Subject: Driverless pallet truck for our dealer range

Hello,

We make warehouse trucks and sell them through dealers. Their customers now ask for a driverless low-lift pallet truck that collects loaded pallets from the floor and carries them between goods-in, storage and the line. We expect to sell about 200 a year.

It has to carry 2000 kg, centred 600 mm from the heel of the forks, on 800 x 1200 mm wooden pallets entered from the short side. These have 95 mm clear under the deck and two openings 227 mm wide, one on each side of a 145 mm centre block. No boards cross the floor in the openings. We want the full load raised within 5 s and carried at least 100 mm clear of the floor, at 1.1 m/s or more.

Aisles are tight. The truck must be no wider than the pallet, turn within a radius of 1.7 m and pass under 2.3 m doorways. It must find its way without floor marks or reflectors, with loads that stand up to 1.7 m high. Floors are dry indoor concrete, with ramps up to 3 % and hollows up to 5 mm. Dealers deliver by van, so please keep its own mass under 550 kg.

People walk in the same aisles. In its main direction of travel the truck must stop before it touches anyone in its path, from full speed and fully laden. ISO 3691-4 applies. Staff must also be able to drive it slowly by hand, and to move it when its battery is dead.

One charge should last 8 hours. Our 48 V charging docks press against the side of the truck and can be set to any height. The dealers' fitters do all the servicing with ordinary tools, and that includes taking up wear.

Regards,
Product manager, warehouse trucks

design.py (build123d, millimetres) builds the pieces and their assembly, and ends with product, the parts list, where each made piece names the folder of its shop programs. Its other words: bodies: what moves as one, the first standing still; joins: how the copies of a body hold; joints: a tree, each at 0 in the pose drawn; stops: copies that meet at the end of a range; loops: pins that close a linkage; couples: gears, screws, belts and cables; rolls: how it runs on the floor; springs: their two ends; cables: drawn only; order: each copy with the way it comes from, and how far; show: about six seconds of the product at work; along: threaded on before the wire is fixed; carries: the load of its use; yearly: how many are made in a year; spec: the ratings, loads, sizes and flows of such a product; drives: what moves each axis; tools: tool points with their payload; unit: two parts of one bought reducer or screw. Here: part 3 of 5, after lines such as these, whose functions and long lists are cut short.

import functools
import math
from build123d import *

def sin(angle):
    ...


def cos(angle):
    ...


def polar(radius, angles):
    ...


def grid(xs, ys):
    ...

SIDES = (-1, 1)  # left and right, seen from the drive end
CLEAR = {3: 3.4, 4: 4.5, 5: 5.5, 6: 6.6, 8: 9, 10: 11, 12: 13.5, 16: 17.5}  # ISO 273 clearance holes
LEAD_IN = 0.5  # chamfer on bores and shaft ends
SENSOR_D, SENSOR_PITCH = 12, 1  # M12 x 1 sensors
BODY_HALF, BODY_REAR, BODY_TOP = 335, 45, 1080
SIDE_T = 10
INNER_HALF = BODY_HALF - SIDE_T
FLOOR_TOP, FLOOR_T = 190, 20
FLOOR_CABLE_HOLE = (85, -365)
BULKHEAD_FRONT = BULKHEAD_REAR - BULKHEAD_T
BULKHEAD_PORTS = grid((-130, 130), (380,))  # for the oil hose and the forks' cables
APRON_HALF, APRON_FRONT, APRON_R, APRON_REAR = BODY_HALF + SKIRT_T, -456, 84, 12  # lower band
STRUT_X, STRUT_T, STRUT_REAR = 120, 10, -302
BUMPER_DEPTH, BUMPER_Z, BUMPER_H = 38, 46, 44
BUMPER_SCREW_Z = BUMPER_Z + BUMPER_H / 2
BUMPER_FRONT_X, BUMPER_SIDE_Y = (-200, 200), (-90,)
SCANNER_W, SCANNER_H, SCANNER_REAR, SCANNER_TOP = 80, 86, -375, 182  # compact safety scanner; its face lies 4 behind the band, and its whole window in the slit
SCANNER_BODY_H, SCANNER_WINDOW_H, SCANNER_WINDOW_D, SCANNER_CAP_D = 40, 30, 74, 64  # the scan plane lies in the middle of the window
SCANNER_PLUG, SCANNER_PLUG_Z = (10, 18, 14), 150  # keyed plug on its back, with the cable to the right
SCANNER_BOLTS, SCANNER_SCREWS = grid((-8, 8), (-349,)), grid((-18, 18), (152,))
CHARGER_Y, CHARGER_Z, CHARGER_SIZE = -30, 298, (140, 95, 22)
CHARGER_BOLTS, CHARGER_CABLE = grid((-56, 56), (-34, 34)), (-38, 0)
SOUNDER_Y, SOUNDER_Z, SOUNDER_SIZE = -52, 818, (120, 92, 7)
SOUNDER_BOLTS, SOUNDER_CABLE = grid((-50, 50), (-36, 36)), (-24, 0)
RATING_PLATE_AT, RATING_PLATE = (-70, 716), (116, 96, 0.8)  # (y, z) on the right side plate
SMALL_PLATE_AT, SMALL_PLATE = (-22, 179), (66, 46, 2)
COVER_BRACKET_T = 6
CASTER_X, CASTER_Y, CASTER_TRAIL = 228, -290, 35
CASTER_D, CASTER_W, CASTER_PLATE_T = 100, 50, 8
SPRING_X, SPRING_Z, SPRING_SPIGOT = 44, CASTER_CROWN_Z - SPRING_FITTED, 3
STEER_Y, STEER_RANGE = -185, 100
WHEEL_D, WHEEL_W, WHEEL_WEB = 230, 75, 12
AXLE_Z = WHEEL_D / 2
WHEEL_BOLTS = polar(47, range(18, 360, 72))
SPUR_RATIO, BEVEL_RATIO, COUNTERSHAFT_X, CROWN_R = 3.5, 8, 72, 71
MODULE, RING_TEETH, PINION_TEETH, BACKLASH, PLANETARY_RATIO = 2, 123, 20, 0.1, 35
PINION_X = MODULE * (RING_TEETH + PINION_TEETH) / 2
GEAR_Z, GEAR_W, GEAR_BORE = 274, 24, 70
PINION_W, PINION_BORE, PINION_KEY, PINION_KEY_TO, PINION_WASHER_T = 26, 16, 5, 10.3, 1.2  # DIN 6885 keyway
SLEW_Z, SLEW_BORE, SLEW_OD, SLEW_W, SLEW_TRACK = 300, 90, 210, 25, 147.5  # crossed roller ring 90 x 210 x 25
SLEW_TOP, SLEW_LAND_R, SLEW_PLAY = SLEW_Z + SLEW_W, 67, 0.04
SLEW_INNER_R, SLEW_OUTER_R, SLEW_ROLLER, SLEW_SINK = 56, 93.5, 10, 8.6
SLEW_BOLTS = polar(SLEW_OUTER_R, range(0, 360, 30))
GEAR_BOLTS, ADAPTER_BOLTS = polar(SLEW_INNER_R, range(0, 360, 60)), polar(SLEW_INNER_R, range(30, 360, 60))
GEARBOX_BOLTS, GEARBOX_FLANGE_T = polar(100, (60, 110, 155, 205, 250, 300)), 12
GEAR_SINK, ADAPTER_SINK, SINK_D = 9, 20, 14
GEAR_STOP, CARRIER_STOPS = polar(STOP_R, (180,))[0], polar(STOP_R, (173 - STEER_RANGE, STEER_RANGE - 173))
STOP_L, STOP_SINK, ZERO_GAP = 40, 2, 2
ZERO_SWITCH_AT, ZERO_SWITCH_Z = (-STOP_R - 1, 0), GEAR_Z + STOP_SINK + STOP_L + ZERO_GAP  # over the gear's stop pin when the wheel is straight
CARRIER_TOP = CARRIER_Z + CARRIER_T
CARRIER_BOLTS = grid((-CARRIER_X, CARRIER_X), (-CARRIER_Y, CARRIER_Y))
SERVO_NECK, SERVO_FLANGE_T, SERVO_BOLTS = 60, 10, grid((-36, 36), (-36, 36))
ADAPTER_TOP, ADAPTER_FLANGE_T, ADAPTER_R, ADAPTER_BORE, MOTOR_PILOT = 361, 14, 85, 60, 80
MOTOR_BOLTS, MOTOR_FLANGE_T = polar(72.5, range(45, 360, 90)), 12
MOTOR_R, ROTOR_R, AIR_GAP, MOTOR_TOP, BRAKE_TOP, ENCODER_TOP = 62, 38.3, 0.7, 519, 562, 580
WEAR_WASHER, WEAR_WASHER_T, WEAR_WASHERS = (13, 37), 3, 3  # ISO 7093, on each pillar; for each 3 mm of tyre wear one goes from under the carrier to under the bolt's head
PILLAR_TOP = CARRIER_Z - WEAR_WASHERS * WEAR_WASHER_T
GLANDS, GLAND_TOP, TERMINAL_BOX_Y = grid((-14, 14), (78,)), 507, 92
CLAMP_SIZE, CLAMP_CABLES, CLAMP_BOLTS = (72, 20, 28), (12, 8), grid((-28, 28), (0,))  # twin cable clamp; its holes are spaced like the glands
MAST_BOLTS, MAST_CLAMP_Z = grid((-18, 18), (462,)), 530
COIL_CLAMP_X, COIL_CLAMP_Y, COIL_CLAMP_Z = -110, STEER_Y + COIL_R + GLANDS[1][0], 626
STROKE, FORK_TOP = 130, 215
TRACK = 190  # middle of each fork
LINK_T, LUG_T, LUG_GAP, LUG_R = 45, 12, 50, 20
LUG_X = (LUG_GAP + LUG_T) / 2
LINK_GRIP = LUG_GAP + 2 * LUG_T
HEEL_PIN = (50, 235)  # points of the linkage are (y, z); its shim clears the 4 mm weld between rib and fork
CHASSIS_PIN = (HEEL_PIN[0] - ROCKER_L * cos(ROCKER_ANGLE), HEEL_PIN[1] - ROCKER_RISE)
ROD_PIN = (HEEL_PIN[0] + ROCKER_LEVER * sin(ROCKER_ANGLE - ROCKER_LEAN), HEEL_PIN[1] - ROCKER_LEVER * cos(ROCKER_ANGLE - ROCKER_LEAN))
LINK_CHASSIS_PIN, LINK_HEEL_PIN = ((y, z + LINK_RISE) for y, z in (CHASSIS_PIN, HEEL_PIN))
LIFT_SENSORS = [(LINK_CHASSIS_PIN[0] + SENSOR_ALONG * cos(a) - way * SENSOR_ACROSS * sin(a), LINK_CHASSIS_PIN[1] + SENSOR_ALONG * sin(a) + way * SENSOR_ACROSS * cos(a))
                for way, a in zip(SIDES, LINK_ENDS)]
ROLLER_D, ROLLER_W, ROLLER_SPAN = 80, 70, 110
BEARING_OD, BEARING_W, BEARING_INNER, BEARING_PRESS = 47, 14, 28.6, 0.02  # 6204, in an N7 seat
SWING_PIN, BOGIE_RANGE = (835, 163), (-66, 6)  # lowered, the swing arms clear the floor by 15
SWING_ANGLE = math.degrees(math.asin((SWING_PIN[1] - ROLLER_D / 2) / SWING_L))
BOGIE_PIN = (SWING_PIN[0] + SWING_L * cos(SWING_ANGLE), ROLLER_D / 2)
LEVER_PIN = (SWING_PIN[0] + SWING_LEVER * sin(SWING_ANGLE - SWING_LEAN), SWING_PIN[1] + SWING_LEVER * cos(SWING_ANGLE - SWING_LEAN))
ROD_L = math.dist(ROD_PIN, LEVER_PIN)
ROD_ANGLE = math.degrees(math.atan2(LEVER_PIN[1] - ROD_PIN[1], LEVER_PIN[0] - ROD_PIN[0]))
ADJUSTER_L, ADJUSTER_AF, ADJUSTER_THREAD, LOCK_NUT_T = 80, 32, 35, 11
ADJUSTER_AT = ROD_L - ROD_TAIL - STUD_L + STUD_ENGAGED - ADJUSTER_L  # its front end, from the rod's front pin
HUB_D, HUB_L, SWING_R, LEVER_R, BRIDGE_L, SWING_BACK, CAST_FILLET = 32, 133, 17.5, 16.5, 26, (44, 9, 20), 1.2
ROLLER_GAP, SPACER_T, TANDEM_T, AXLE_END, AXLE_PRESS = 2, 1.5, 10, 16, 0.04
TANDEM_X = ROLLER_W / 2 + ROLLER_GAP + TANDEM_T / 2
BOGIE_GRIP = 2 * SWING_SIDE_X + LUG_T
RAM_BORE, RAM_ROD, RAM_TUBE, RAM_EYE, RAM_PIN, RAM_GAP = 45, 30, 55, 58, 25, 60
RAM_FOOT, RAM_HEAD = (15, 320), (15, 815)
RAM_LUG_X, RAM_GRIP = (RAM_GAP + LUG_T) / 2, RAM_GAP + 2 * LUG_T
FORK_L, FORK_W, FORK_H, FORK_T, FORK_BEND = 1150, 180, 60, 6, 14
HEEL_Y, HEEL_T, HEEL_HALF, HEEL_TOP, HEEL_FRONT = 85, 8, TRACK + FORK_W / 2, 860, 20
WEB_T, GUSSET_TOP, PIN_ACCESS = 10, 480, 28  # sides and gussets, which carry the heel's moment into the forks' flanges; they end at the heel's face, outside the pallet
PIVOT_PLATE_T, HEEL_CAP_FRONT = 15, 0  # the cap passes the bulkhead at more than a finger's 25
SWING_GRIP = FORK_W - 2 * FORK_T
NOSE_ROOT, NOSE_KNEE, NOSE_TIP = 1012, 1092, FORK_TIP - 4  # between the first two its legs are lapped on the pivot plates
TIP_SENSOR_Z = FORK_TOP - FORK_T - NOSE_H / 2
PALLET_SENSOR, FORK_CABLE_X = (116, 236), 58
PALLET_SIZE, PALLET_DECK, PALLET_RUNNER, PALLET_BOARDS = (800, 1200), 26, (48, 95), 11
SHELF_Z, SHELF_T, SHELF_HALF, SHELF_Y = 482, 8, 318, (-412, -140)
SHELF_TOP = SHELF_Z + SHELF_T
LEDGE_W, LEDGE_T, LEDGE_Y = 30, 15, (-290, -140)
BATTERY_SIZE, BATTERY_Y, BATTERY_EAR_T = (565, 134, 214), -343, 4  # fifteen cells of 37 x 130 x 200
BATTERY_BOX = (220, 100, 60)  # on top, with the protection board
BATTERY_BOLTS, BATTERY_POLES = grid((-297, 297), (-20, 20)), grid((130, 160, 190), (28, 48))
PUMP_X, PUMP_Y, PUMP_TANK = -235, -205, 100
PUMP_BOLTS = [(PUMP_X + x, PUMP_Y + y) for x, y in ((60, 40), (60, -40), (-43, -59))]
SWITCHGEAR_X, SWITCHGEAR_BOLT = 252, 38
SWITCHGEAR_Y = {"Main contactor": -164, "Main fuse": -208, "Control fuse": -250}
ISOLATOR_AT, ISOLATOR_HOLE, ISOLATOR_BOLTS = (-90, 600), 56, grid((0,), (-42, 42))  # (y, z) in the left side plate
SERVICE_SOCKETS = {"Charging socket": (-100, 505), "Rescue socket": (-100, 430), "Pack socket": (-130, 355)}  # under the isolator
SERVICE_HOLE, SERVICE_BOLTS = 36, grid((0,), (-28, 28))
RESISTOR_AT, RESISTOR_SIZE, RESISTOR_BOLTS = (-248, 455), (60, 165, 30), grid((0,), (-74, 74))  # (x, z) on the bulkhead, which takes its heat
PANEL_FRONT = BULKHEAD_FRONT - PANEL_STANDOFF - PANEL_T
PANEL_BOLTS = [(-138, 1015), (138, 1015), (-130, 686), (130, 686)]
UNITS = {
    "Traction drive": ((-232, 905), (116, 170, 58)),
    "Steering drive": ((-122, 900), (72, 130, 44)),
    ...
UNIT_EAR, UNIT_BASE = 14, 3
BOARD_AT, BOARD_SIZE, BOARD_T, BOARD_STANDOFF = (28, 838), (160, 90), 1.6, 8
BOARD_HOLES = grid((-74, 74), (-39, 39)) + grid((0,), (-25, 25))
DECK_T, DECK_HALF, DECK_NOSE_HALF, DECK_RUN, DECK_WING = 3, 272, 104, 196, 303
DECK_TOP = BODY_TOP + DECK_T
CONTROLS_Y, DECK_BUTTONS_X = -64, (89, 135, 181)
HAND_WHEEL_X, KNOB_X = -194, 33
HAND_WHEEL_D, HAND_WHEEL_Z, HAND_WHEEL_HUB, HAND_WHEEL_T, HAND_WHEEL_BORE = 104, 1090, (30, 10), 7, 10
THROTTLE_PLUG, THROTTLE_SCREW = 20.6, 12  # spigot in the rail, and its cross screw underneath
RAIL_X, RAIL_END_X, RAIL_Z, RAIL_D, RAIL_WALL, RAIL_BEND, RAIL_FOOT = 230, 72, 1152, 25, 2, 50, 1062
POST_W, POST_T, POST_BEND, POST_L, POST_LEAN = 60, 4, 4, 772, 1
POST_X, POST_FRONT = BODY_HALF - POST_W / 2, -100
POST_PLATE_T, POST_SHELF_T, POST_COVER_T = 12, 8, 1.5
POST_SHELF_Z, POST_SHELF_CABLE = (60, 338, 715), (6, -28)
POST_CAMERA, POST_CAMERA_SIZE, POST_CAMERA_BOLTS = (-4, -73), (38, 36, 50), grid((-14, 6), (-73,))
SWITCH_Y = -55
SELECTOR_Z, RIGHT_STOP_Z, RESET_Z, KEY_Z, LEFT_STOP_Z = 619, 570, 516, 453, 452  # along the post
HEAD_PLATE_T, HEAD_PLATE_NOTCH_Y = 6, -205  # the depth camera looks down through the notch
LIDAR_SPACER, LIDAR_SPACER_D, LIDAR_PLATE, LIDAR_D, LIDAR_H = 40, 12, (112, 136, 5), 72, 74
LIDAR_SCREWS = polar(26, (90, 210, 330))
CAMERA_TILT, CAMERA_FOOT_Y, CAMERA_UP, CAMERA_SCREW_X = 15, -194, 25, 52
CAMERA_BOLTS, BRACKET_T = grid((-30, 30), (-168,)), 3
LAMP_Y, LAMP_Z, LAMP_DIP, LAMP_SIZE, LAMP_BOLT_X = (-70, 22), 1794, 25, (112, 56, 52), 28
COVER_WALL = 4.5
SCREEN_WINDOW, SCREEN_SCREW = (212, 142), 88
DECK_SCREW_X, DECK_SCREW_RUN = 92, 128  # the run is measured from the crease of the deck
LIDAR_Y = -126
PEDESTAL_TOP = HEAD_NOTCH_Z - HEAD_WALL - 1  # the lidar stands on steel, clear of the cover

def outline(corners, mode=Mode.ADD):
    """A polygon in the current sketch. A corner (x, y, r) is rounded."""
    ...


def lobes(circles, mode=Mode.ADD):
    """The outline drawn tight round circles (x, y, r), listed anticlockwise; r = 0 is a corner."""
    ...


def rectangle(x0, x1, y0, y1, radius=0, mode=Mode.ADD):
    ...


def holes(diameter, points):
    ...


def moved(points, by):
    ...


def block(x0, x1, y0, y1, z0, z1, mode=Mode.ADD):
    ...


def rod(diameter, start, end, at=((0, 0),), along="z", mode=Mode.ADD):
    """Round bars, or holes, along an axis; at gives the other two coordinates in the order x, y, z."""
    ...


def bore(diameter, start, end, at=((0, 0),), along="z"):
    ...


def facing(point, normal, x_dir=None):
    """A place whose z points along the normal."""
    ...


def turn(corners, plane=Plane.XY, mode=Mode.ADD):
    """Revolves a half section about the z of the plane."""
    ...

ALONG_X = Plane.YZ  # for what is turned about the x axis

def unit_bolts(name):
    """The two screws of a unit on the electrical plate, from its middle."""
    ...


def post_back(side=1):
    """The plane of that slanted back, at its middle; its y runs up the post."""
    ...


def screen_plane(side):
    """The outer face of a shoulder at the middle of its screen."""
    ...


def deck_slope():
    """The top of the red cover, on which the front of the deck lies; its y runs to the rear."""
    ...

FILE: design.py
def make_roller_core():
    seat, waist, half = (BEARING_OD - BEARING_PRESS) / 2, BEARING_OD / 2 - 3, ROLLER_W / 2
    with BuildPart() as core:
        turn([(waist, BEARING_W - half), (seat, BEARING_W - half), (seat, -half, LEAD_IN), (29, -half), (29, half), (seat, half, LEAD_IN), (seat, half - BEARING_W), (waist, half - BEARING_W)])
    return core.part


def make_roller_tyre():
    with BuildPart() as tyre:
        turn([(29, -ROLLER_W / 2), (ROLLER_D / 2, -ROLLER_W / 2, -4), (ROLLER_D / 2, ROLLER_W / 2, -4), (29, ROLLER_W / 2)])
    return tyre.part


def make_drive_tyre():
    with BuildPart() as tyre:
        turn([(94, -WHEEL_W / 2), (AXLE_Z, 3 - WHEEL_W / 2, -6), (AXLE_Z, WHEEL_W / 2 - 3, -6), (94, WHEEL_W / 2)], ALONG_X)
    return tyre.part

def make_drive_rim():
    half = WHEEL_W / 2
    with BuildPart() as rim:
        turn([(30, -WHEEL_WEB), (84, -WHEEL_WEB, -6), (87, -half), (94, -half), (94, half), (87, half), (84, 0, -6), (30, 0, LEAD_IN)], ALONG_X)
        bore(CLEAR[12], -WHEEL_WEB, 0, WHEEL_BOLTS, "x")
    return rim.part


HUB_BEARINGS_X, HUB_BEARING = (28, 96), (40, 68, 19)  # 32008
SHAFT_BEARINGS, SHAFT_BEARING = [(COUNTERSHAFT_X, 0, 188), (COUNTERSHAFT_X, 0, 220), (0, 0, 261)], (20, 47, 15)  # 30204
SPUR_Z = (241, 258)
SPUR_PINION_R = COUNTERSHAFT_X / (1 + SPUR_RATIO)


def make_gearbox_housing():
    axle, flange = Plane.YZ.shift_origin((0, 0, AXLE_Z)), GEAR_Z - GEARBOX_FLANGE_T
    with BuildPart() as housing:
        turn([(0, 19), (50, 19, 2), (52, 44), (CROWN_R + 10, 44, -4), (CROWN_R + 10, 100, -8), (42, 108), (42, 121, -4), (0, 121)], axle)  # bevel case
        with BuildSketch(Plane.XY.offset(AXLE_Z)):
            rectangle(44, 104, -34, 34, 14)
        extrude(amount=SPUR_Z[0] - AXLE_Z)
        with BuildSketch(Plane.XY.offset(SPUR_Z[0] - 6)):  # spur case
            lobes([(0, 0, 34), (COUNTERSHAFT_X, 0, 63)])
        extrude(amount=flange - SPUR_Z[0] + 6)
        rod(232, flange, GEAR_Z)
        rod(GEAR_BORE - 0.05, GEAR_Z, GEAR_Z + 5)
        bore(CLEAR[10], flange, GEAR_Z, GEARBOX_BOLTS)
        turn([(0, 19), (34, 19), (34, 48), (CROWN_R + 2, 48), (CROWN_R + 2, 95), (34, 95), (34, 116), (0, 116)], axle, Mode.SUBTRACT)
        bore(SHAFT_BEARING[1], AXLE_Z + 40, SPUR_Z[0], [(COUNTERSHAFT_X, 0)])
        bore(SHAFT_BEARING[1], SPUR_Z[0], GEAR_Z + 5)
        with BuildSketch(Plane.XY.offset(SPUR_Z[0] - 2)):
            lobes([(0, 0, SPUR_PINION_R + 3), (COUNTERSHAFT_X, 0, COUNTERSHAFT_X - SPUR_PINION_R + 2)])
        extrude(amount=SPUR_Z[1] - SPUR_Z[0] + 4, mode=Mode.SUBTRACT)
    return housing.part


def make_gearbox_hub():
    """Wheel flange, shaft and crown wheel."""
    shaft = HUB_BEARING[0] / 2 - 0.03
    with BuildPart() as hub:
        turn([(0, -8), (29.95, -8, 1), (29.95, 0), (62, 0, 1), (62, 16, 1), (shaft, 16), (shaft, 50), (CROWN_R, 50), (CROWN_R, 61), (CROWN_R - 24, 63), (CROWN_R - 26, 59), (shaft, 59), (shaft, 114), (0, 114)], ALONG_X)
        bore(12, 0, 16, WHEEL_BOLTS, "x")
    return hub.part


def make_gearbox_countershaft():
    """Bevel pinion below, spur wheel above."""
    shaft, wheel, rim = SHAFT_BEARING[0] / 2 - 0.03, COUNTERSHAFT_X - SPUR_PINION_R - 0.2, AXLE_Z + CROWN_R
    with BuildPart() as part:
        turn([(0, rim - 24), (8.5, rim - 24), (10.5, rim), (shaft, rim + 2), (shaft, SPUR_Z[0]), (wheel, SPUR_Z[0], 1), (wheel, SPUR_Z[1], 1), (0, SPUR_Z[1])])
    return part.part


MOTOR_SHAFT, MOTOR_KEY, MOTOR_SHAFT_END = 19, 6, 318
SOCKET_FLOOR = MOTOR_SHAFT_END - 3  # the shaft's end stays free, whatever the stack of gear, ring and adapter measures


def make_gearbox_input():
    """Spur pinion, with a keyed socket for the motor's shaft."""
    shaft, top = SHAFT_BEARING[0] / 2 - 0.03, ADAPTER_TOP - 10
    shoulder, seat = SHAFT_BEARINGS[2][2] - 0.05, SHAFT_BEARINGS[2][2] + SHAFT_BEARING[2] + 0.05
    with BuildPart() as part:
        turn([(0, SPUR_Z[0]), (SPUR_PINION_R - 0.2, SPUR_Z[0], 1), (SPUR_PINION_R - 0.2, SPUR_Z[1], 1), (13, SPUR_Z[1]), (13, shoulder), (shaft, shoulder), (shaft, seat),
              (14, seat), (14, 296), (18, 300), (18, top, 1), (MOTOR_SHAFT / 2, top, LEAD_IN), (MOTOR_SHAFT / 2, SOCKET_FLOOR), (0, SOCKET_FLOOR)])
        block(0, MOTOR_SHAFT / 2 + 2.8, -MOTOR_KEY / 2, MOTOR_KEY / 2, SOCKET_FLOOR, top, Mode.SUBTRACT)
    return part.part


def make_traction_stator():
    flange = ADAPTER_TOP + MOTOR_FLANGE_T
    with BuildPart() as stator:
        with BuildSketch(Plane.XY.offset(ADAPTER_TOP)):
            RectangleRounded(130, 130, 14)
            holes(CLEAR[8], MOTOR_BOLTS)
        extrude(amount=MOTOR_FLANGE_T)
        rod(MOTOR_PILOT - 0.05, ADAPTER_TOP - 4, ADAPTER_TOP)
        rod(2 * MOTOR_R, flange, MOTOR_TOP)
        block(-30, 30, 50, TERMINAL_BOX_Y, 445, 495)  # terminal box with two glands
        rod(18, 495, GLAND_TOP, GLANDS)
        bore(5, TERMINAL_BOX_Y - 10, TERMINAL_BOX_Y, MAST_BOLTS, "y")
        turn([(0, ADAPTER_TOP - 4), (12.55, ADAPTER_TOP - 4), (12.55, flange + 6), (54, flange + 6), (54, flange + 24), (ROTOR_R + AIR_GAP, flange + 24), (ROTOR_R + AIR_GAP, MOTOR_TOP - 32),
              (54, MOTOR_TOP - 32), (54, MOTOR_TOP - 14), (12.55, MOTOR_TOP - 14), (12.55, MOTOR_TOP), (0, MOTOR_TOP)], mode=Mode.SUBTRACT)
    return stator.part


def make_traction_rotor():
    """Shaft, key and magnets; the brake disc and the encoder's magnet sit on its upper end."""
    low, high = ADAPTER_TOP + MOTOR_FLANGE_T + 24, MOTOR_TOP - 32
    with BuildPart() as rotor:
        turn([(0, MOTOR_SHAFT_END), (MOTOR_SHAFT / 2, MOTOR_SHAFT_END, 1), (MOTOR_SHAFT / 2, ADAPTER_TOP - 5), (12.5, ADAPTER_TOP - 5), (12.5, low), (ROTOR_R, low), (ROTOR_R, high),
              (12.5, high), (12.5, MOTOR_TOP + 0.3),
              (MOTOR_R - 10, MOTOR_TOP + 0.3), (MOTOR_R - 10, MOTOR_TOP + 9), (9.5, MOTOR_TOP + 9), (9.5, BRAKE_TOP + 4), (0, BRAKE_TOP + 4)])
        block(0, MOTOR_SHAFT / 2 + 2.5, -MOTOR_KEY / 2, MOTOR_KEY / 2, MOTOR_SHAFT_END + 3, MOTOR_SHAFT_END + 31)
    return rotor.part


def make_traction_brake():
    with BuildPart() as brake:
        turn([(MOTOR_R - 8, MOTOR_TOP), (MOTOR_R, MOTOR_TOP), (MOTOR_R, BRAKE_TOP, 2), (17, BRAKE_TOP), (17, MOTOR_TOP + 9.3), (MOTOR_R - 8, MOTOR_TOP + 9.3)])
    return brake.part


def make_traction_encoder():
    with BuildPart() as encoder:
        turn([(17, BRAKE_TOP), (30, BRAKE_TOP), (30, ENCODER_TOP, -4), (0, ENCODER_TOP), (0, BRAKE_TOP + 6), (17, BRAKE_TOP + 6)])
    return encoder.part


def make_cable_clamp():
    """z = 0 is its seat; the cables run along y."""
    width, length, height = CLAMP_SIZE
    with BuildPart() as clamp:
        with BuildSketch():
            RectangleRounded(width, length, 3)
        extrude(amount=height)
        for (x, _), d in zip(GLANDS, CLAMP_CABLES):
            bore(d, -length / 2, length / 2, [(x, height / 2)], "y")
        bore(5, 0, 12, CLAMP_BOLTS)
    return clamp.part


def make_slewing_outer_ring():
    track, middle, vee = SLEW_TRACK / 2 + 0.25, SLEW_W / 2, SLEW_ROLLER * 0.707
    with BuildPart() as part:
        turn([(track, 0), (SLEW_OD / 2, 0, SLEW_W / 20), (SLEW_OD / 2, SLEW_W, SLEW_W / 20), (track, SLEW_W), (track, middle + vee), (track + vee, middle), (track, middle - vee)])
        bore(CLEAR[8], 0, SLEW_W, SLEW_BOLTS)
        bore(SINK_D, SLEW_W - SLEW_SINK, SLEW_W, SLEW_BOLTS)
    return part.part


def make_slewing_inner_ring():
    track, middle, vee = SLEW_TRACK / 2, SLEW_W / 2, SLEW_ROLLER * 0.707
    with BuildPart() as part:
        turn([(SLEW_BORE / 2, 0, SLEW_W / 20), (track - 0.25, 0), (track - 0.25, middle - vee), (track, middle - vee), (track + vee, middle), (track, middle + vee), (track - 0.25, middle + vee),
              (track - 0.25, SLEW_W), (SLEW_BORE / 2, SLEW_W, SLEW_W / 20)])
        bore(8, 0, SLEW_W, GEAR_BOLTS + ADAPTER_BOLTS)
    return part.part


PINION_Z, PLANETARY_TOP, SERVO_TOP = GEAR_Z - 1, 420, 545
PINION_TURN = 180 / PINION_TEETH  # a gap faces the ring gear's tooth


def make_planetary_case():
    flange = CARRIER_TOP + SERVO_FLANGE_T
    with BuildPart() as case:
        with BuildSketch(Plane.XY.offset(CARRIER_TOP)):
            RectangleRounded(88, 88, 8)
            holes(CLEAR[6], SERVO_BOLTS)
        extrude(amount=SERVO_FLANGE_T)
        turn([(0, SLEW_Z + 3), (SERVO_NECK / 2 - 0.02, SLEW_Z + 3, 1), (SERVO_NECK / 2 - 0.02, flange), (34, flange), (34, PLANETARY_TOP, 2), (0, PLANETARY_TOP)])
        turn([(0, SLEW_Z), (10.05, SLEW_Z), (10.05, flange), (28, flange), (28, PLANETARY_TOP - 8), (8, PLANETARY_TOP - 8), (8, PLANETARY_TOP), (0, PLANETARY_TOP)], mode=Mode.SUBTRACT)
    return case.part


def make_planetary_output():
    """Keyed shaft and planet carrier."""
    shoulder, flange = PINION_Z + PINION_W, CARRIER_TOP + SERVO_FLANGE_T
    with BuildPart() as shaft:
        turn([(0, PINION_Z + 0.5), (PINION_BORE / 2 - 0.005, PINION_Z + 0.5, LEAD_IN), (PINION_BORE / 2 - 0.005, shoulder), (10, shoulder), (10, flange + 0.1),
              (27.5, flange + 0.1), (27.5, PLANETARY_TOP - 8.1), (6, PLANETARY_TOP - 8.1), (6, flange + 25), (0, flange + 25)])
        block(0, PINION_KEY_TO - 0.3, 0.01 - PINION_KEY / 2, PINION_KEY / 2 - 0.01, PINION_Z + 3, shoulder - 2)
        bore(5, PINION_Z, PINION_Z + 14)
    return shaft.part


def make_planetary_sun():
    with BuildPart() as sun:
        rod(11, CARRIER_TOP + SERVO_FLANGE_T + 26, PLANETARY_TOP)
    return sun.part


def make_steering_stator():
    with BuildPart() as stator:
        with BuildSketch(Plane.XY.offset(PLANETARY_TOP)):
            RectangleRounded(60, 60, 7)
        extrude(amount=SERVO_TOP - PLANETARY_TOP - 25)
        rod(54, SERVO_TOP - 25, SERVO_TOP)  # absolute encoder
        rod(16, SERVO_TOP, SERVO_TOP + 10)
        turn([(0, PLANETARY_TOP), (7.05, PLANETARY_TOP), (7.05, PLANETARY_TOP + 14), (17, PLANETARY_TOP + 14), (17, SERVO_TOP - 39), (7.05, SERVO_TOP - 39),
              (7.05, SERVO_TOP - 15), (0, SERVO_TOP - 15)], mode=Mode.SUBTRACT)
    return stator.part


def make_steering_rotor():
    with BuildPart() as rotor:
        rod(14, PLANETARY_TOP, SERVO_TOP - 17)
        rod(33, PLANETARY_TOP + 14.1, SERVO_TOP - 39.1)
    return rotor.part


# ======================================================================== Bought units: hydraulics and power
RAM_L, RAM_BARREL, RAM_PORT_Z = RAM_HEAD[1] - RAM_FOOT[1], 314, 60
RAM_FLOOR, RAM_PISTON = 61, 40
RAM_GLAND = RAM_FLOOR + STROKE + RAM_PISTON  # the piston ends the lift at the floor and at the gland


def ram_eye(z, way):
    rod(2 * RAM_PIN, -RAM_EYE / 2, RAM_EYE / 2, [(0, z)], "x")
    block(-15, 15, -20, 20, z, z + way * 32)
    bore(RAM_PIN + 0.05, -RAM_EYE / 2, RAM_EYE / 2, [(0, z)], "x")


def make_ram_barrel():
    with BuildPart() as barrel:
        turn([(0, 32), (RAM_TUBE / 2, 32, 2), (RAM_TUBE / 2, RAM_BARREL, 2), (RAM_ROD / 2 + 0.05, RAM_BARREL), (RAM_ROD / 2 + 0.05, RAM_GLAND), (RAM_BORE / 2, RAM_GLAND),
              (RAM_BORE / 2, RAM_FLOOR), (0, RAM_FLOOR)])
        ram_eye(0, 1)
        rod(24, -42, -RAM_BORE / 2 - 1, [(0, RAM_PORT_Z)], "x")  # G3/8 port with a hose-burst valve
        rod(18, -60, -42, [(0, RAM_PORT_Z)], "x")
    return barrel.part


def make_ram_rod():
    with BuildPart() as ram:
        turn([(0, RAM_GLAND - RAM_PISTON), (RAM_BORE / 2 - 0.05, RAM_GLAND - RAM_PISTON), (RAM_BORE / 2 - 0.05, RAM_GLAND), (RAM_ROD / 2, RAM_GLAND), (RAM_ROD / 2, RAM_L - 31), (0, RAM_L - 31)])
        ram_eye(RAM_L, -1)
    return ram.part


PUMP_BLOCK, PUMP_MOTOR_TOP, PUMP_FLANGE_T = 58, 225, 8
PUMP_MOTOR_BOLTS, VALVE_AT = grid((-42, 42), (-42, 42)), (-16, 34)


def make_pump_block():
    """Gear pump, check valve, relief valve, strainer and flow regulator."""
    with BuildPart() as body:
        with BuildSketch():
            rectangle(-56, 70, -69, 52, 8)
            holes(CLEAR[8], moved(PUMP_BOLTS, (-PUMP_X, -PUMP_Y)))
        extrude(amount=8)
        block(-50, 50, -50, 50, 8, PUMP_BLOCK)
        rod(PUMP_TANK - 6, -15, 0)  # the tank sits on this spigot
        rod(56, -70, 0)
        bore(6, PUMP_BLOCK - 14, PUMP_BLOCK, PUMP_MOTOR_BOLTS)
        bore(20, 24, 50, [VALVE_AT], "x")
        rod(18, 50, 72, [(18, 34)], "x")  # pressure port
        rod(20, 50, 66, [(-20, 34)], "y")  # relief valve
        block(-76, -50, -8, 8, 20, 36)  # filler neck with a breather cap
        rod(14, 36, 80, [(-68, 0)])
        rod(24, 80, 92, [(-68, 0)])
    return body.part


def make_pump_tank():
    with BuildPart() as tank:
        radius = PUMP_TANK / 2
        turn([(0, -128), (radius, -128, -12), (radius, 0), (radius - 3, 0), (radius - 3, -125, -9), (0, -125)])
    return tank.part


def make_pump_motor():
    with BuildPart() as motor:
        turn([(0, PUMP_BLOCK), (49, PUMP_BLOCK), (49, PUMP_MOTOR_TOP - 30), (51, PUMP_MOTOR_TOP - 30), (51, PUMP_MOTOR_TOP, -8), (0, PUMP_MOTOR_TOP)])
        with BuildSketch(Plane.XY.offset(PUMP_BLOCK)):
            RectangleRounded(100, 100, 8)
            holes(CLEAR[6], PUMP_MOTOR_BOLTS)
        extrude(amount=PUMP_FLANGE_T)
        block(45, 82, -18, 18, 130, 185)  # its contactor
        rod(12, 185, 197, grid((68,), (-9, 9)))
    return motor.part


def make_lowering_valve():
    with BuildPart() as valve:
        for diameter, start, end in ((20, 28, 50), (24, 50, 60), (34, 60, 92)):
            rod(diameter, start, end, [VALVE_AT], "x")
    return valve.part


def make_battery():
    length, depth, height = BATTERY_SIZE
    with BuildPart() as battery:
        with BuildSketch():
            RectangleRounded(length, depth, 6)
        extrude(amount=height)
        chamfer(battery.faces().sort_by(Axis.Z)[-1].edges(), 5)
        with BuildSketch():
            RectangleRounded(length + 54, depth / 2, 6)
            holes(CLEAR[8], BATTERY_BOLTS)
        extrude(amount=BATTERY_EAR_T)
        with BuildSketch(Plane.XY.offset(height)):
            RectangleRounded(*BATTERY_BOX[:2], 6)
        extrude(amount=BATTERY_BOX[2])
        block(120, 200, 18, 58, height, height + 22)  # plug
        for side in SIDES:  # handles
            block(side * 215, side * 231, -45, 45, height, height + 26)
            block(side * 215, side * 231, -35, 35, height, height + 18, Mode.SUBTRACT)
    return battery.part


def make_brake_resistor():
    width, length, height = RESISTOR_SIZE
    with BuildPart() as resistor:
        with BuildSketch():
            RectangleRounded(width, length, 3)
            holes(CLEAR[5], RESISTOR_BOLTS)
        extrude(amount=UNIT_BASE)
        block(-width / 2, width / 2, 18 - length / 2, length / 2 - 18, UNIT_BASE, height)
        with Locations((0, 0, height)), GridLocations(8, 0, 6, 1):  # cooling ribs
            Box(4, length, 6, mode=Mode.SUBTRACT)
    return resistor.part


SWITCHGEAR_H = {"Main contactor": 72, "Main fuse": 30, "Control fuse": 24}
SWITCHGEAR_STUDS = (-18, 12)
ISOLATOR_DEPTH, ISOLATOR_FLANGE_T, ISOLATOR_STUDS = 60, 8, grid((-12, 12), (0,))
SERVICE_DEPTH, SERVICE_FLANGE_T = 40, 8


def switchgear(name):
    height = SWITCHGEAR_H[name]
    with BuildPart() as unit:
        with BuildSketch():
            rectangle(-SWITCHGEAR_BOLT - 8, SWITCHGEAR_BOLT + 2, -17, 17, 4)
            holes(CLEAR[5], grid((-SWITCHGEAR_BOLT, SWITCHGEAR_BOLT - 6), (0,)))
        extrude(amount=4)
        block(-31, 25, -17, 17, 4, height)
        rod(12, height, height + 12, grid(SWITCHGEAR_STUDS, (0,)))
    return unit.part


def make_isolator():
    """Sits behind a plate, whose inner face is z = 0; its key lies in a cup, flush with the outside."""
    collar, cup = ISOLATOR_HOLE / 2 - 0.5, -14
    with BuildPart() as switch:
        with BuildSketch():
            lobes([(*ISOLATOR_BOLTS[0], 8), (0, 0, collar + 4), (*ISOLATOR_BOLTS[1], 8), (0, 0, collar + 4)])
            holes(5, ISOLATOR_BOLTS)
        extrude(amount=-ISOLATOR_FLANGE_T)
        turn([(0, 10 - ISOLATOR_DEPTH), (collar, 10 - ISOLATOR_DEPTH, -3), (collar, SIDE_T, 1), (0, SIDE_T)])
        bore(2 * collar - 5, cup, SIDE_T)
        rod(12, -ISOLATOR_DEPTH, 10 - ISOLATOR_DEPTH, ISOLATOR_STUDS)
        with BuildSketch(Plane.YZ):
            rectangle(-16, 16, cup - 4, SIDE_T - 1, 4)
        extrude(amount=3, both=True)
    return switch.part


def make_service_socket():
    """Sits behind a plate, whose inner face is z = 0; its cap is on."""
    collar = SERVICE_HOLE / 2 - 0.5
    with BuildPart() as socket:
        with BuildSketch():
            lobes([(*SERVICE_BOLTS[0], 7), (0, 0, collar + 4), (*SERVICE_BOLTS[1], 7), (0, 0, collar + 4)])
            holes(5, SERVICE_BOLTS)
        extrude(amount=-SERVICE_FLANGE_T)
        turn([(0, -SERVICE_DEPTH), (collar, -SERVICE_DEPTH, -3), (collar, SIDE_T), (collar - 2, SIDE_T), (collar - 2, SIDE_T + 2), (collar, SIDE_T + 2), (collar, SIDE_T + 14, -2), (0, SIDE_T + 14)])
    return socket.part


def make_charger_block():
    width, height, depth = CHARGER_SIZE
    with BuildPart() as body:
        with BuildSketch():
            RectangleRounded(width, height, 8)
        extrude(amount=depth)
        chamfer(body.faces().sort_by(Axis.Z)[-1].edges(), 4)
        bore(CLEAR[6], 0, depth, CHARGER_BOLTS)
        bore(11, 8, depth, CHARGER_BOLTS)
        for side in SIDES:
            block(-46, 46, side * 8, side * 32, depth - 4, depth, Mode.SUBTRACT)
    return body.part


def make_charger_contact():
    with BuildPart() as contact:
        Box(92, 24, 5, align=(Align.CENTER, Align.CENTER, Align.MIN))
    return contact.part


# ======================================================================== Bought units: electronics, sensors and controls
PLUGS = {"Traction drive": 7, "Steering drive": 7, "Navigation computer": 9, "Safety controller": 20, "Converter": 10, "Motion controller": 8, "Distribution block": 8, "Precharge relay": 3}
PLUG_H = 10


def plug_spots(name):
    """Sockets on a unit's front: a column on the drives, rows on the others."""
    (width, height, _), count = UNITS[name][1], PLUGS[name]
    if "drive" in name:
        return [(width / 2 - 16, height * ((k + 0.5) / count - 0.5)) for k in range(count)]
    rows = max(2, math.ceil(count / (width // 23)))
    across = math.ceil(count / rows)
    return [(width * ((k % across + 0.5) / across - 0.5), height * ((k // across + 0.5) / rows - 0.5)) for k in range(count)]


def panel_unit(name):
    width, height, depth = UNITS[name][1]
    with BuildPart() as unit:
        with BuildSketch():
            RectangleRounded(width, height + 2 * UNIT_EAR, 3)
            holes(CLEAR[4], unit_bolts(name))
        extrude(amount=UNIT_BASE)
        block(-width / 2, width / 2, -height / 2, height / 2, UNIT_BASE, depth)
        if "drive" in name:  # cooling fins
            with Locations((-16, 0, depth)), GridLocations(9, 0, int((width - 36) / 9), 1):
                Box(5, height, depth, mode=Mode.SUBTRACT)
        with Locations(*[(x, y, depth + PLUG_H / 2) for x, y in plug_spots(name)]):
            Box(19, 15, PLUG_H)
    return unit.part


def make_screen_case():
    """z = 0 is the outside of the red cover."""
    width, height = SCREEN_WINDOW
    with BuildPart() as case:
        with BuildSketch(Plane.XY.offset(-COVER_WALL)):
            RectangleRounded(width + 4, 2 * SCREEN_SCREW + 18, 8)
            holes(5, grid((0,), (-SCREEN_SCREW, SCREEN_SCREW)))
        extrude(amount=-8)
        block(-92, 92, -66, 66, -34, -COVER_WALL - 8)
        with BuildSketch(Plane.XY.offset(-COVER_WALL)):
            RectangleRounded(width - 1.5, height - 1.5, 4)
            Rectangle(width - 14, height - 14, mode=Mode.SUBTRACT)
        extrude(amount=COVER_WALL - 0.5)
    return case.part


def make_screen_glass():
    with BuildPart() as glass:
        with BuildSketch(Plane.XY.offset(-COVER_WALL)):
            Rectangle(SCREEN_WINDOW[0] - 17, SCREEN_WINDOW[1] - 17)
        extrude(amount=3)
    return glass.part


def make_bumper():
    """Rubber sensing edge on an aluminium rail, made to the shape of the apron."""
    with BuildPart() as edge:
        with BuildLine(Plane.XY.offset(BUMPER_SCREW_Z)):
            FilletPolyline((APRON_HALF, APRON_REAR), (APRON_HALF, APRON_FRONT), (-APRON_HALF, APRON_FRONT), (-APRON_HALF, APRON_REAR), radius=APRON_R)
        with BuildSketch(Plane.XZ.offset(-APRON_REAR)):
            outer, top = APRON_HALF + BUMPER_DEPTH, BUMPER_Z + BUMPER_H
            outline([(APRON_HALF, BUMPER_Z), (outer, BUMPER_Z, 12), (outer, top, 12), (APRON_HALF, top)])
        sweep()
        bore(5, APRON_FRONT - 12, APRON_FRONT, grid(BUMPER_FRONT_X, (BUMPER_SCREW_Z,)), "y")
        bore(5, -APRON_HALF - 12, APRON_HALF + 12, grid(BUMPER_SIDE_Y, (BUMPER_SCREW_Z,)), "x")
    return edge.part


def make_scanner():
    """Hangs head down; z = 0 is its top."""
    (width, depth, height), plug_z = SCANNER_PLUG, SCANNER_PLUG_Z - SCANNER_TOP
    with BuildPart() as scanner:
        with BuildSketch():
            RectangleRounded(SCANNER_W, SCANNER_W, 3)
        extrude(amount=-SCANNER_BODY_H)
        turn([(0, -SCANNER_H), (SCANNER_CAP_D / 2, -SCANNER_H, -4), (SCANNER_CAP_D / 2, -SCANNER_BODY_H - SCANNER_WINDOW_H), (SCANNER_WINDOW_D / 2, -SCANNER_BODY_H), (0, -SCANNER_BODY_H)])
        block(SCANNER_W / 2 - width, SCANNER_W / 2, 0, SCANNER_W / 2 + depth, plug_z - height / 2, plug_z + height / 2)
        bore(5, SCANNER_W / 2 - 9, SCANNER_W / 2, moved(SCANNER_SCREWS, (0, -SCANNER_TOP)), "y")
    return scanner.part


def make_lidar_base():
    with BuildPart() as base:
        turn([(0, 0), (LIDAR_D / 2, 0), (LIDAR_D / 2, 16, 1), (0, 16)])
        bore(4, 0, 9, LIDAR_SCREWS)
    return base.part


def make_lidar_head():
    with BuildPart() as head:
        rim = LIDAR_D / 2
        turn([(0, 16), (rim - 1, 16), (rim - 3, LIDAR_H - 7), (rim + 2, LIDAR_H - 7, 1), (rim + 2, LIDAR_H, -3), (0, LIDAR_H)])
    return head.part


def make_depth_camera():
    with BuildPart() as camera:
        with BuildSketch(Plane.XY.offset(BRACKET_T)):
            SlotOverall(90, 25)
        extrude(amount=23)
        fillet(camera.faces().sort_by(Axis.Z)[-1].edges(), 2)
        with BuildSketch(Plane.XY.offset(BRACKET_T + 23)):
            SlotOverall(82, 17)
        extrude(amount=-1.5, mode=Mode.SUBTRACT)
    return camera.part


def make_depth_camera_glass():
    with BuildPart() as glass:
        with BuildSketch(Plane.XY.offset(BRACKET_T + 21.5)):
            SlotOverall(82, 17)
        extrude(amount=1.5)
        bore(8, BRACKET_T + 22.4, BRACKET_T + 23, grid((-30, -12, 17, 31), (0,)))
    return glass.part


def make_depth_camera_flange():
    with BuildPart() as flange:
        with BuildSketch():
            RectangleRounded(2 * CAMERA_SCREW_X + 12, 32, 4)
            holes(CLEAR[3], grid((-CAMERA_SCREW_X, CAMERA_SCREW_X), (0,)))
        extrude(amount=BRACKET_T)
    return flange.part


def make_post_camera():
    width, depth, height = POST_CAMERA_SIZE
    with BuildPart() as camera:
        with BuildSketch():
            RectangleRounded(width, depth, 6)
        extrude(amount=height)
        turn([(0, 0), (13, 0), (13, depth / 2 + 3, 1), (9, depth / 2 + 3), (8, depth / 2 + 1), (0, depth / 2 + 2.5)], Plane.XZ.shift_origin((0, 0, height - 18)))
        bore(4, 0, 10, moved(POST_CAMERA_BOLTS, (-POST_CAMERA[0], -POST_CAMERA[1])))
    return camera.part


LAMP_LENSES = grid((-25, 25), (0,))


def make_lamp_case():
    """Shines along z."""
    width, height, depth = LAMP_SIZE
    with BuildPart() as case:
        with BuildSketch():
            SlotOverall(width - 4, height)
        extrude(amount=depth / 2, both=True)
        fillet(case.faces().sort_by(Axis.Z)[0].edges(), 14)
        rod(18, -width / 2, width / 2, along="x")
        for side in SIDES:
            bore(6, side * (width / 2 - 11), side * width / 2, along="x")
        bore(46, depth / 2 - 4, depth / 2, LAMP_LENSES)
    return case.part


def make_lamp_lens():
    with BuildPart() as lens:
        turn([(0, -4), (23, -4), (23, 3, -5), (0, 3)])
    return lens.part


def make_sounder():
    width, height, depth = SOUNDER_SIZE
    with BuildPart() as sounder:
        with BuildSketch():
            RectangleRounded(width, height, 5)
            holes(CLEAR[4], SOUNDER_BOLTS)
        extrude(amount=depth)
        with Locations((0, 0, depth)), GridLocations(0, 8, 1, 9):
            Box(80, 3.5, 4, mode=Mode.SUBTRACT)
    return sounder.part


def blank_plate(width, height, thickness):
    with BuildPart() as plate:
        with BuildSketch():
            RectangleRounded(width, height, 4 + 3 * thickness)
        extrude(amount=thickness)
    return plate.part


def make_antenna():
    with BuildPart() as antenna:
        turn([(0, -HEAD_PLATE_T), (3, -HEAD_PLATE_T), (3, 0), (24, 0), (22, 45, -10), (0, 45)])
    return antenna.part


SENSOR_L, SWITCH_DEPTH, SWITCH_THREAD = 55, 42, 14


def make_sensor():
    """z = 0 is the sensing face."""
    with BuildPart() as sensor:
        turn([(0, 0), (SENSOR_D / 2, 0, LEAD_IN), (SENSOR_D / 2, SENSOR_L, 1), (0, SENSOR_L)])
    return sensor.part


def switch(front):
    """A 22 mm panel device with its contact block; front is the half section before the panel."""
    with BuildPart() as device:
        turn([(0, -SWITCH_DEPTH), (10, -SWITCH_DEPTH), (10, -SWITCH_THREAD), (11, -SWITCH_THREAD), (11, 0), *front])
    return device.part


def make_stop_body():
    return switch([(29, 0), (29, 1.5), (14.5, 1.5), (14.5, 10, 1), (0, 10)])


def make_stop_head():
    with BuildPart() as head:
        turn([(0, 10), (13, 10), (13, 21, -2), (19, 23, -1), (19, 31, -3), (0, 32)])
    return head.part


def make_reset_button():
    return switch([(14.5, 0), (14.5, 7, 1), (11, 7), (11, 5), (0, 6)])


def make_selector():
    with BuildPart() as selector:
        add(switch([(14.5, 0), (14.5, 9, 1), (0, 9)]))
        block(-3, 3, -12, 12, 9, 21)
    return selector.part


KEY_T, KEY_BOW_R, KEY_EYE, KEY_EYE_Z = 2, 9, 5, 25
KEY_RING_R, KEY_RING_WIRE, KEY_RING_DROOP = 7.5, 1.5, 10


def make_key_switch():
    with BuildPart() as lock:
        add(switch([(14.5, 0), (14.5, 9, 1), (10, 9), (10, 11, 1), (0, 11)]))
        with BuildSketch(Plane.YZ):  # the key
            lobes([(-4, 11, 0), (4, 11, 0), (0, KEY_EYE_Z - 4, KEY_BOW_R)])
            holes(KEY_EYE, [(0, KEY_EYE_Z)])
        extrude(amount=KEY_T / 2, both=True)
    return lock.part


def make_key_ring():
    with BuildPart() as hoop:
        Torus(KEY_RING_R, KEY_RING_WIRE / 2)
    return hoop.part


def make_spare_key():
    """Hangs down y from the middle of its eye."""
    with BuildPart() as key:
        with BuildSketch(Plane.YZ):
            with Locations((-4, 0)):
                Circle(KEY_BOW_R - 1)
            outline([(-8, -3), (-8, 3), (-33, 3), (-37, 0, 1), (-33, -3)])
            holes(KEY_EYE, [(0, 0)])
        extrude(amount=KEY_T / 2, both=True)
    return key.part


def make_deck_button():
    with BuildPart() as button:
        turn([(0, -30), (7, -30), (7, -SWITCH_THREAD), (8, -SWITCH_THREAD), (8, 0), (9.5, 0), (9.5, 2, 1), (6, 2), (6, 3, LEAD_IN), (0, 3)])
    return button.part


def make_wheel_sensor_case():
    """Steer-by-wire sensor with its own friction; z = 0 is the underside of the deck."""
    with BuildPart() as case:
        turn([(0, -38), (19, -38, 2), (19, 0), (11, 0), (11, DECK_T + 6), (6.05, DECK_T + 6), (6.05, -10), (9.05, -10), (9.05, -20), (0, -20)])
    return case.part


def make_wheel_sensor_shaft():
    shoulder, top = HAND_WHEEL_Z - BODY_TOP, HAND_WHEEL_Z - BODY_TOP + HAND_WHEEL_HUB[1] + HAND_WHEEL_T
    with BuildPart() as shaft:
        turn([(0, -19.9), (9, -19.9), (9, -10.1), (6, -10.1), (6, shoulder), (HAND_WHEEL_BORE / 2 - 0.02, shoulder), (HAND_WHEEL_BORE / 2 - 0.02, top, LEAD_IN), (0, top)])
        block(-6, 6, -6, -4, shoulder + 1, top, Mode.SUBTRACT)
    return shaft.part


def make_throttle_case():
    """Plugs into the rail; z = 0 is the rail's end."""
    plug = THROTTLE_PLUG / 2
    with BuildPart() as case:
        turn([(0, -25), (plug, -25, 1), (plug, 0), (15, 0), (15, 6), (9, 6), (9, 24), (11, 24), (11, 27), (0, 27)])
        bore(4, -plug, 0, [(0, -THROTTLE_SCREW)], "y")
    return case.part


def make_throttle_grip():
    with BuildPart() as grip:
        turn([(9.05, 6.1), (17, 6.1, 1), (17, 32, -4), (0, 32), (0, 27.1), (11.05, 27.1), (11.05, 23.9), (9.05, 23.9)])
        bore(4, 10, 27, polar(18, range(0, 360, 30)))
    return grip.part


def make_pallet():
    (width, length), (runner, height) = PALLET_SIZE, PALLET_RUNNER
    with BuildPart() as pallet:
        with Locations((0, 0, PALLET_DECK / 2)), GridLocations(0, (length + 6) / PALLET_BOARDS, 1, PALLET_BOARDS):
            Box(width, (length + 6) / PALLET_BOARDS - 6, PALLET_DECK)
        with Locations((0, 0, -height / 2)), GridLocations((width - runner) / 2, 0, 3, 1):
            Box(runner, length, height)
    return pallet.part


# ======================================================================== Where the copies stand (left before right)
X, Y, Z = Vector(1, 0, 0), Vector(0, 1, 0), Vector(0, 0, 1)
HERE = [Location()]
STEER = Pos(0, STEER_Y, 0)
SERVO = STEER * Pos(PINION_X, 0, 0)
TURNED_PINION = SERVO * Rot(0, 0, PINION_TURN)
RAM = Pos(0, *RAM_FOOT)
PUMP = Pos(PUMP_X, PUMP_Y, SHELF_TOP)
CASTERS = [Pos(side * CASTER_X, CASTER_Y, 0) for side in SIDES]
TRACKS = [Pos(side * TRACK, 0, 0) for side in SIDES]
POSTS = [Pos(side * POST_X, 0, BODY_TOP) * Rot(0, -side * POST_LEAN, 0) for side in SIDES]
FLIP = {-1: Rot(0, 180, 0), 1: Location()}  # a right-hand plate, turned over, serves on the left
HAND_WHEEL = Pos(HAND_WHEEL_X, CONTROLS_Y, HAND_WHEEL_Z)
THROTTLE = facing((RAIL_END_X, CONTROLS_Y, RAIL_Z), -X, -Y)
CHARGER, SOUNDER = facing((BODY_HALF, CHARGER_Y, CHARGER_Z), X, Y), facing((BODY_HALF, SOUNDER_Y, SOUNDER_Z), X, Y)
ISOLATOR = facing((-INNER_HALF, *ISOLATOR_AT), -X, -Y)
SERVICE = [facing((-INNER_HALF, *at), -X, -Y) for at in SERVICE_SOCKETS.values()]
RESISTOR = facing((RESISTOR_AT[0], BULKHEAD_FRONT, RESISTOR_AT[1]), -Y, X)
SCANNER = Pos(0, SCANNER_REAR - SCANNER_W / 2, SCANNER_TOP)

LIDAR_Z = PEDESTAL_TOP + LIDAR_SPACER + LIDAR_PLATE[2]
LIDAR = Pos(0, LIDAR_Y, PEDESTAL_TOP + LIDAR_SPACER)
RAIL_FLANGE = Pos(RAIL_X, CONTROLS_Y, BODY_TOP)
LAMPS = [facing((0, y, LAMP_Z), (0, way * cos(LAMP_DIP), -sin(LAMP_DIP)), X) for way, y in zip(SIDES, LAMP_Y)]
SCREENS = [screen_plane(side).location for side in SIDES]
BOARD = facing((BOARD_AT[0], PANEL_FRONT - BOARD_STANDOFF, BOARD_AT[1]), -Y, X)
ROLLERS = [(side * TRACK, BOGIE_PIN[0] + way * ROLLER_SPAN / 2, BOGIE_PIN[1]) for side in SIDES for way in SIDES]
SPRINGS = [(side * CASTER_X + way * SPRING_X, CASTER_Y + CASTER_TRAIL) for side in SIDES for way in SIDES]
CLAMPS = [STEER * facing((0, TERMINAL_BOX_Y, MAST_CLAMP_Z), -Y, X), facing((COIL_CLAMP_X, COIL_CLAMP_Y, COIL_CLAMP_Z), Z, Y)]


def on(frames, points, height=0, way=1):
    """Places at points (x, y) of each frame, at that height, looking up or down its z."""
    return [frame * facing((x, y, height), Z * way, X) for frame in frames for x, y in points]


def beside(frames, offset):
    """Two places in each frame, one on each side."""
    return [frame * Pos(side * offset, 0, 0) for frame in frames for side in SIDES]


def pinned(point, grip, way):
    """A pin in each track, driven in toward the middle (way = -1) or outward."""
    return [facing((side * (TRACK - way * grip / 2), *point), X * side * way, Y * side * way) for side in SIDES]


def bushed(points, width):
    return [facing((side * TRACK + way * width / 2, *point), X * way) for side in SIDES for point in points for way in SIDES]


def post_switch(side, height):
    return POSTS[side > 0] * facing((side * POST_W / 2, SWITCH_Y, height), X * side, Y * side)


def unit_place(name):
    x, z = UNITS[name][0]
    return facing((x, PANEL_FRONT, z), -Y, X)


ROD_FRAMES = [track * Pos(0, *ROD_PIN) * Rot(ROD_ANGLE, 0, 0) for track in TRACKS]
TAIL_FRAMES = [frame * Pos(0, ROD_L, 0) * Rot(180, 0, 0) for frame in ROD_FRAMES]
ALONG_ROD = Rot(-90, 0, 0)
ADJUSTERS = [frame * ALONG_ROD * Pos(0, 0, ADJUSTER_AT) for frame in ROD_FRAMES]
SWING_FRAMES = [track * Pos(0, *SWING_PIN) for track in TRACKS]
POST_SWITCHES = [post_switch(-1, LEFT_STOP_Z)] + [post_switch(1, z) for z in (RIGHT_STOP_Z, SELECTOR_Z, RESET_Z, KEY_Z)]
KEY_HANG = (KEY_EYE - KEY_RING_WIRE) / 2 - 0.1  # from the middle of an eye to the middle of the wire in it
KEY_RING = POST_SWITCHES[-1] * Pos(0, -KEY_HANG, KEY_EYE_Z) * Rot(KEY_RING_DROOP, 0, 0) * Pos(0, 0, KEY_RING_R)
POST_CAMERAS = [post * Pos(side * POST_CAMERA[0], POST_CAMERA[1], POST_SHELF_Z[1] + POST_SHELF_T / 2) for side, post in zip(SIDES, POSTS)]
POST_BACKS = [post * post_back(side).location for side, post in zip(SIDES, POSTS)]
ZERO_SWITCH = STEER * Pos(*ZERO_SWITCH_AT, ZERO_SWITCH_Z)
LIFT_SWITCHES = [facing((TRACK + LUG_GAP / 2 - 1, *point), X) for point in LIFT_SENSORS]
FORK_SENSORS = [facing((side * TRACK, NOSE_TIP, TIP_SENSOR_Z), -Y) for side in SIDES] + [facing((PALLET_SENSOR[0], HEEL_Y, PALLET_SENSOR[1]), -Y)]

PLACES = {
    "Left side plate": [Pos(SIDE_T / 2 - BODY_HALF, 0, 0)],
    "Right side plate": [Pos(BODY_HALF - SIDE_T / 2, 0, 0)],
    "Rocker lug": beside(TRACKS, LUG_X),
    "Link lug": beside(TRACKS, LUG_X),
    "Ram foot lug": beside(HERE, RAM_LUG_X),
    "Strut": beside(HERE, STRUT_X),
    "Pillar": on([STEER], CARRIER_BOLTS, FLOOR_TOP),
    "Wear washer": [place for k in range(WEAR_WASHERS) for place in on([STEER], CARRIER_BOLTS, PILLAR_TOP + k * WEAR_WASHER_T)],
    "Ledge": [Pos(0, 0, SHELF_Z - LEDGE_T / 2) * FLIP[side] for side in SIDES],
    "Bulkhead grommet": [facing((x, BULKHEAD_FRONT, z), Y) for x, z in BULKHEAD_PORTS],
    "Floor grommet": on(HERE, [FLOOR_CABLE_HOLE], FLOOR_TOP, -1),
    "Caster plate": CASTERS,
    "Caster fork": CASTERS,
    "Caster arm": CASTERS,
    "Caster spring": on(HERE, SPRINGS, SPRING_Z),
    "Caster axle": [caster * facing((0, CASTER_TRAIL, CASTER_D / 2), X) for caster in CASTERS],
    "Caster wheel": [caster * facing((0, CASTER_TRAIL, CASTER_D / 2), X) for caster in CASTERS],
    "Scanner": [SCANNER],
    "Charger block": [CHARGER],
    "Charger contact": on([CHARGER], grid((0,), (-20, 20)), CHARGER_SIZE[2] - 4),
    "Sounder": [SOUNDER],
    "Rating plate": [facing((BODY_HALF, *RATING_PLATE_AT), X, Y)],
    "Small plate": [facing((BODY_HALF, *SMALL_PLATE_AT), X, Y)],
    # drive module
    "Carrier": [STEER],
    "Carrier stop": on([STEER], CARRIER_STOPS, CARRIER_TOP - STOP_L),
    "Gear stop": on([STEER], [GEAR_STOP], GEAR_Z + STOP_SINK),
    "Gear guard": [STEER],
    "Slewing outer ring": on([STEER], [(0, 0)], SLEW_TOP, -1),
    "Slewing inner ring": on([STEER], [(0, 0)], SLEW_TOP, -1),
    "Ring gear": [STEER * Pos(0, 0, GEAR_Z)],
    "Motor adapter": [STEER * Pos(0, 0, SLEW_TOP)],
    "Gearbox housing": [STEER],
    "Gearbox hub": [STEER * Pos(0, 0, AXLE_Z)],
    "Gearbox countershaft": [STEER * Pos(COUNTERSHAFT_X, 0, 0)],
    "Gearbox input": [STEER],
    "Gearbox hub bearing": [STEER * facing((x, 0, AXLE_Z), X) for x in HUB_BEARINGS_X],
    "Gearbox shaft bearing": [STEER * Pos(*at) for at in SHAFT_BEARINGS],
    "Gearbox seal": [STEER * facing((20, 0, AXLE_Z), X)],
    "Drive rim": [STEER * Pos(0, 0, AXLE_Z)],
    "Drive tyre": [STEER * Pos(0, 0, AXLE_Z)],
    "Traction stator": [STEER],
    "Traction rotor": [STEER],
    "Traction brake": [STEER],
    "Traction encoder": [STEER],
    "Planetary case": [SERVO],
    "Planetary output": [TURNED_PINION],
    "Planetary sun": [SERVO],
    "Steering stator": [SERVO],
    "Steering rotor": [SERVO],
    "Pinion": [TURNED_PINION * Pos(0, 0, PINION_Z)],
    "Pinion washer": [SERVO * Pos(0, 0, PINION_Z - PINION_WASHER_T)],
    "Zero switch": [ZERO_SWITCH],
    "Cable mast": [STEER],
    "Cable clamp": CLAMPS,
    # fork frame and linkage
    "Fork": TRACKS,
    "Fork nose": TRACKS,
    "Pivot plate": beside(TRACKS, (SWING_GRIP - PIVOT_PLATE_T) / 2),
    "Heel rib": beside(TRACKS, LUG_X),
    "Heel side": beside(HERE, HEEL_HALF + WEB_T / 2),
    "Heel gusset": beside(HERE, TRACK - (FORK_W + WEB_T) / 2),
    "Ram head lug": beside(HERE, RAM_LUG_X),
    "Rocker": TRACKS,
    "Guide link": TRACKS,
    "Lift rod": [frame * ALONG_ROD for frame in ROD_FRAMES],
    "Rod tail": [frame * ALONG_ROD for frame in TAIL_FRAMES],
    "Rod cheek": beside(ROD_FRAMES + TAIL_FRAMES, LUG_X),
    "Rod adjuster": ADJUSTERS,
    "Rod nut": on(ADJUSTERS, [(0, 0)], -LOCK_NUT_T),
    "Tail nut": on(ADJUSTERS, [(0, 0)], ADJUSTER_L + LOCK_NUT_T, -1),
    "Swing arm": [frame * Rot(-SWING_ANGLE, 0, 0) for frame in SWING_FRAMES],
    "Tandem plate": beside([track * Pos(0, *BOGIE_PIN) for track in TRACKS], TANDEM_X),
    "Roller axle": [facing(at, X) for at in ROLLERS],
    "Roller core": [facing(at, X) for at in ROLLERS],
    "Roller tyre": [facing(at, X) for at in ROLLERS],
    "Roller spacer": [facing(at, X) * Pos(0, 0, way * (ROLLER_W + SPACER_T) / 2) for at in ROLLERS for way in SIDES],
    "Bearing inner ring": [facing(at, X * way) * Pos(0, 0, ROLLER_W / 2 - BEARING_W) for at in ROLLERS for way in SIDES],
    "Rocker bush": bushed([CHASSIS_PIN, HEEL_PIN, ROD_PIN], LINK_T),
    "Link bush": bushed([LINK_CHASSIS_PIN, LINK_HEEL_PIN], LINK_T),
    "Lever bush": bushed([LEVER_PIN], LINK_T),
    "Hub bush": bushed([SWING_PIN], HUB_L),
    "Tandem bush": bushed([BOGIE_PIN], 2 * TANDEM_X + TANDEM_T),
    "Chassis pin": pinned(CHASSIS_PIN, LINK_GRIP, -1) + pinned(LINK_CHASSIS_PIN, LINK_GRIP, -1),
    "Heel pin": pinned(HEEL_PIN, LINK_GRIP, 1) + pinned(LINK_HEEL_PIN, LINK_GRIP, 1),
    "Rod pin": pinned(ROD_PIN, LINK_GRIP, -1) + pinned(LEVER_PIN, LINK_GRIP, -1),
    "Swing pin": pinned(SWING_PIN, SWING_GRIP, -1),
    "Bogie pin": pinned(BOGIE_PIN, BOGIE_GRIP, -1),
    "Ram pin": [facing((RAM_GRIP / 2, *point), -X, -Y) for point in (RAM_FOOT, RAM_HEAD)],
    "Ram barrel": [RAM],
    "Ram rod": [RAM],
    "Lift switch": LIFT_SWITCHES,
    "Fork sensor": FORK_SENSORS,
    "Sensor nut": [place * Pos(0, 0, depth) for place, depth in zip([ZERO_SWITCH, *LIFT_SWITCHES, *FORK_SENSORS], (CARRIER_TOP - ZERO_SWITCH_Z, LUG_T + 1, LUG_T + 1, FORK_T, FORK_T, HEEL_T))],
    "Pallet": [Pos(0, HEEL_Y + 6 + PALLET_SIZE[1] / 2, FORK_TOP)],
    # power and electronics
    "Pump block": [PUMP],
    "Pump tank": [PUMP],
    "Pump motor": [PUMP],
    "Lowering valve": [PUMP],
    "Battery": [Pos(0, BATTERY_Y, SHELF_TOP)],
    **{name: [Pos(SWITCHGEAR_X, y, SHELF_TOP)] for name, y in SWITCHGEAR_Y.items()},
    "Isolator": [ISOLATOR],
    **{name: [place] for name, place in zip(SERVICE_SOCKETS, SERVICE)},
    "Brake resistor": [RESISTOR],
    **{name: [unit_place(name)] for name in UNITS},
    "Plate standoff": [facing((x, BULKHEAD_FRONT, z), -Y) for x, z in PANEL_BOLTS],
    "Board standoff": on([BOARD], BOARD_HOLES, -BOARD_STANDOFF),
    "IO board": [BOARD],
    # covers, deck and controls
    "Cover bracket": beside(HERE, INNER_HALF - COVER_BRACKET_T / 2),
    "Nut strip": [deck_slope().location * Pos(0, -DECK_SCREW_RUN, -COVER_WALL)],
    "Screen case": SCREENS,
    "Screen glass": SCREENS,
    "Rail": [Pos(0, CONTROLS_Y, 0)],
    "Rail flange": [RAIL_FLANGE],
    "Throttle case": [THROTTLE],
    "Throttle grip": [THROTTLE],
    "Wheel sensor case": [Pos(HAND_WHEEL_X, CONTROLS_Y, BODY_TOP)],
    "Wheel sensor shaft": [Pos(HAND_WHEEL_X, CONTROLS_Y, BODY_TOP)],
    "Wheel sensor nut": [Pos(HAND_WHEEL_X, CONTROLS_Y, DECK_TOP)],
    "Hand wheel": [HAND_WHEEL],
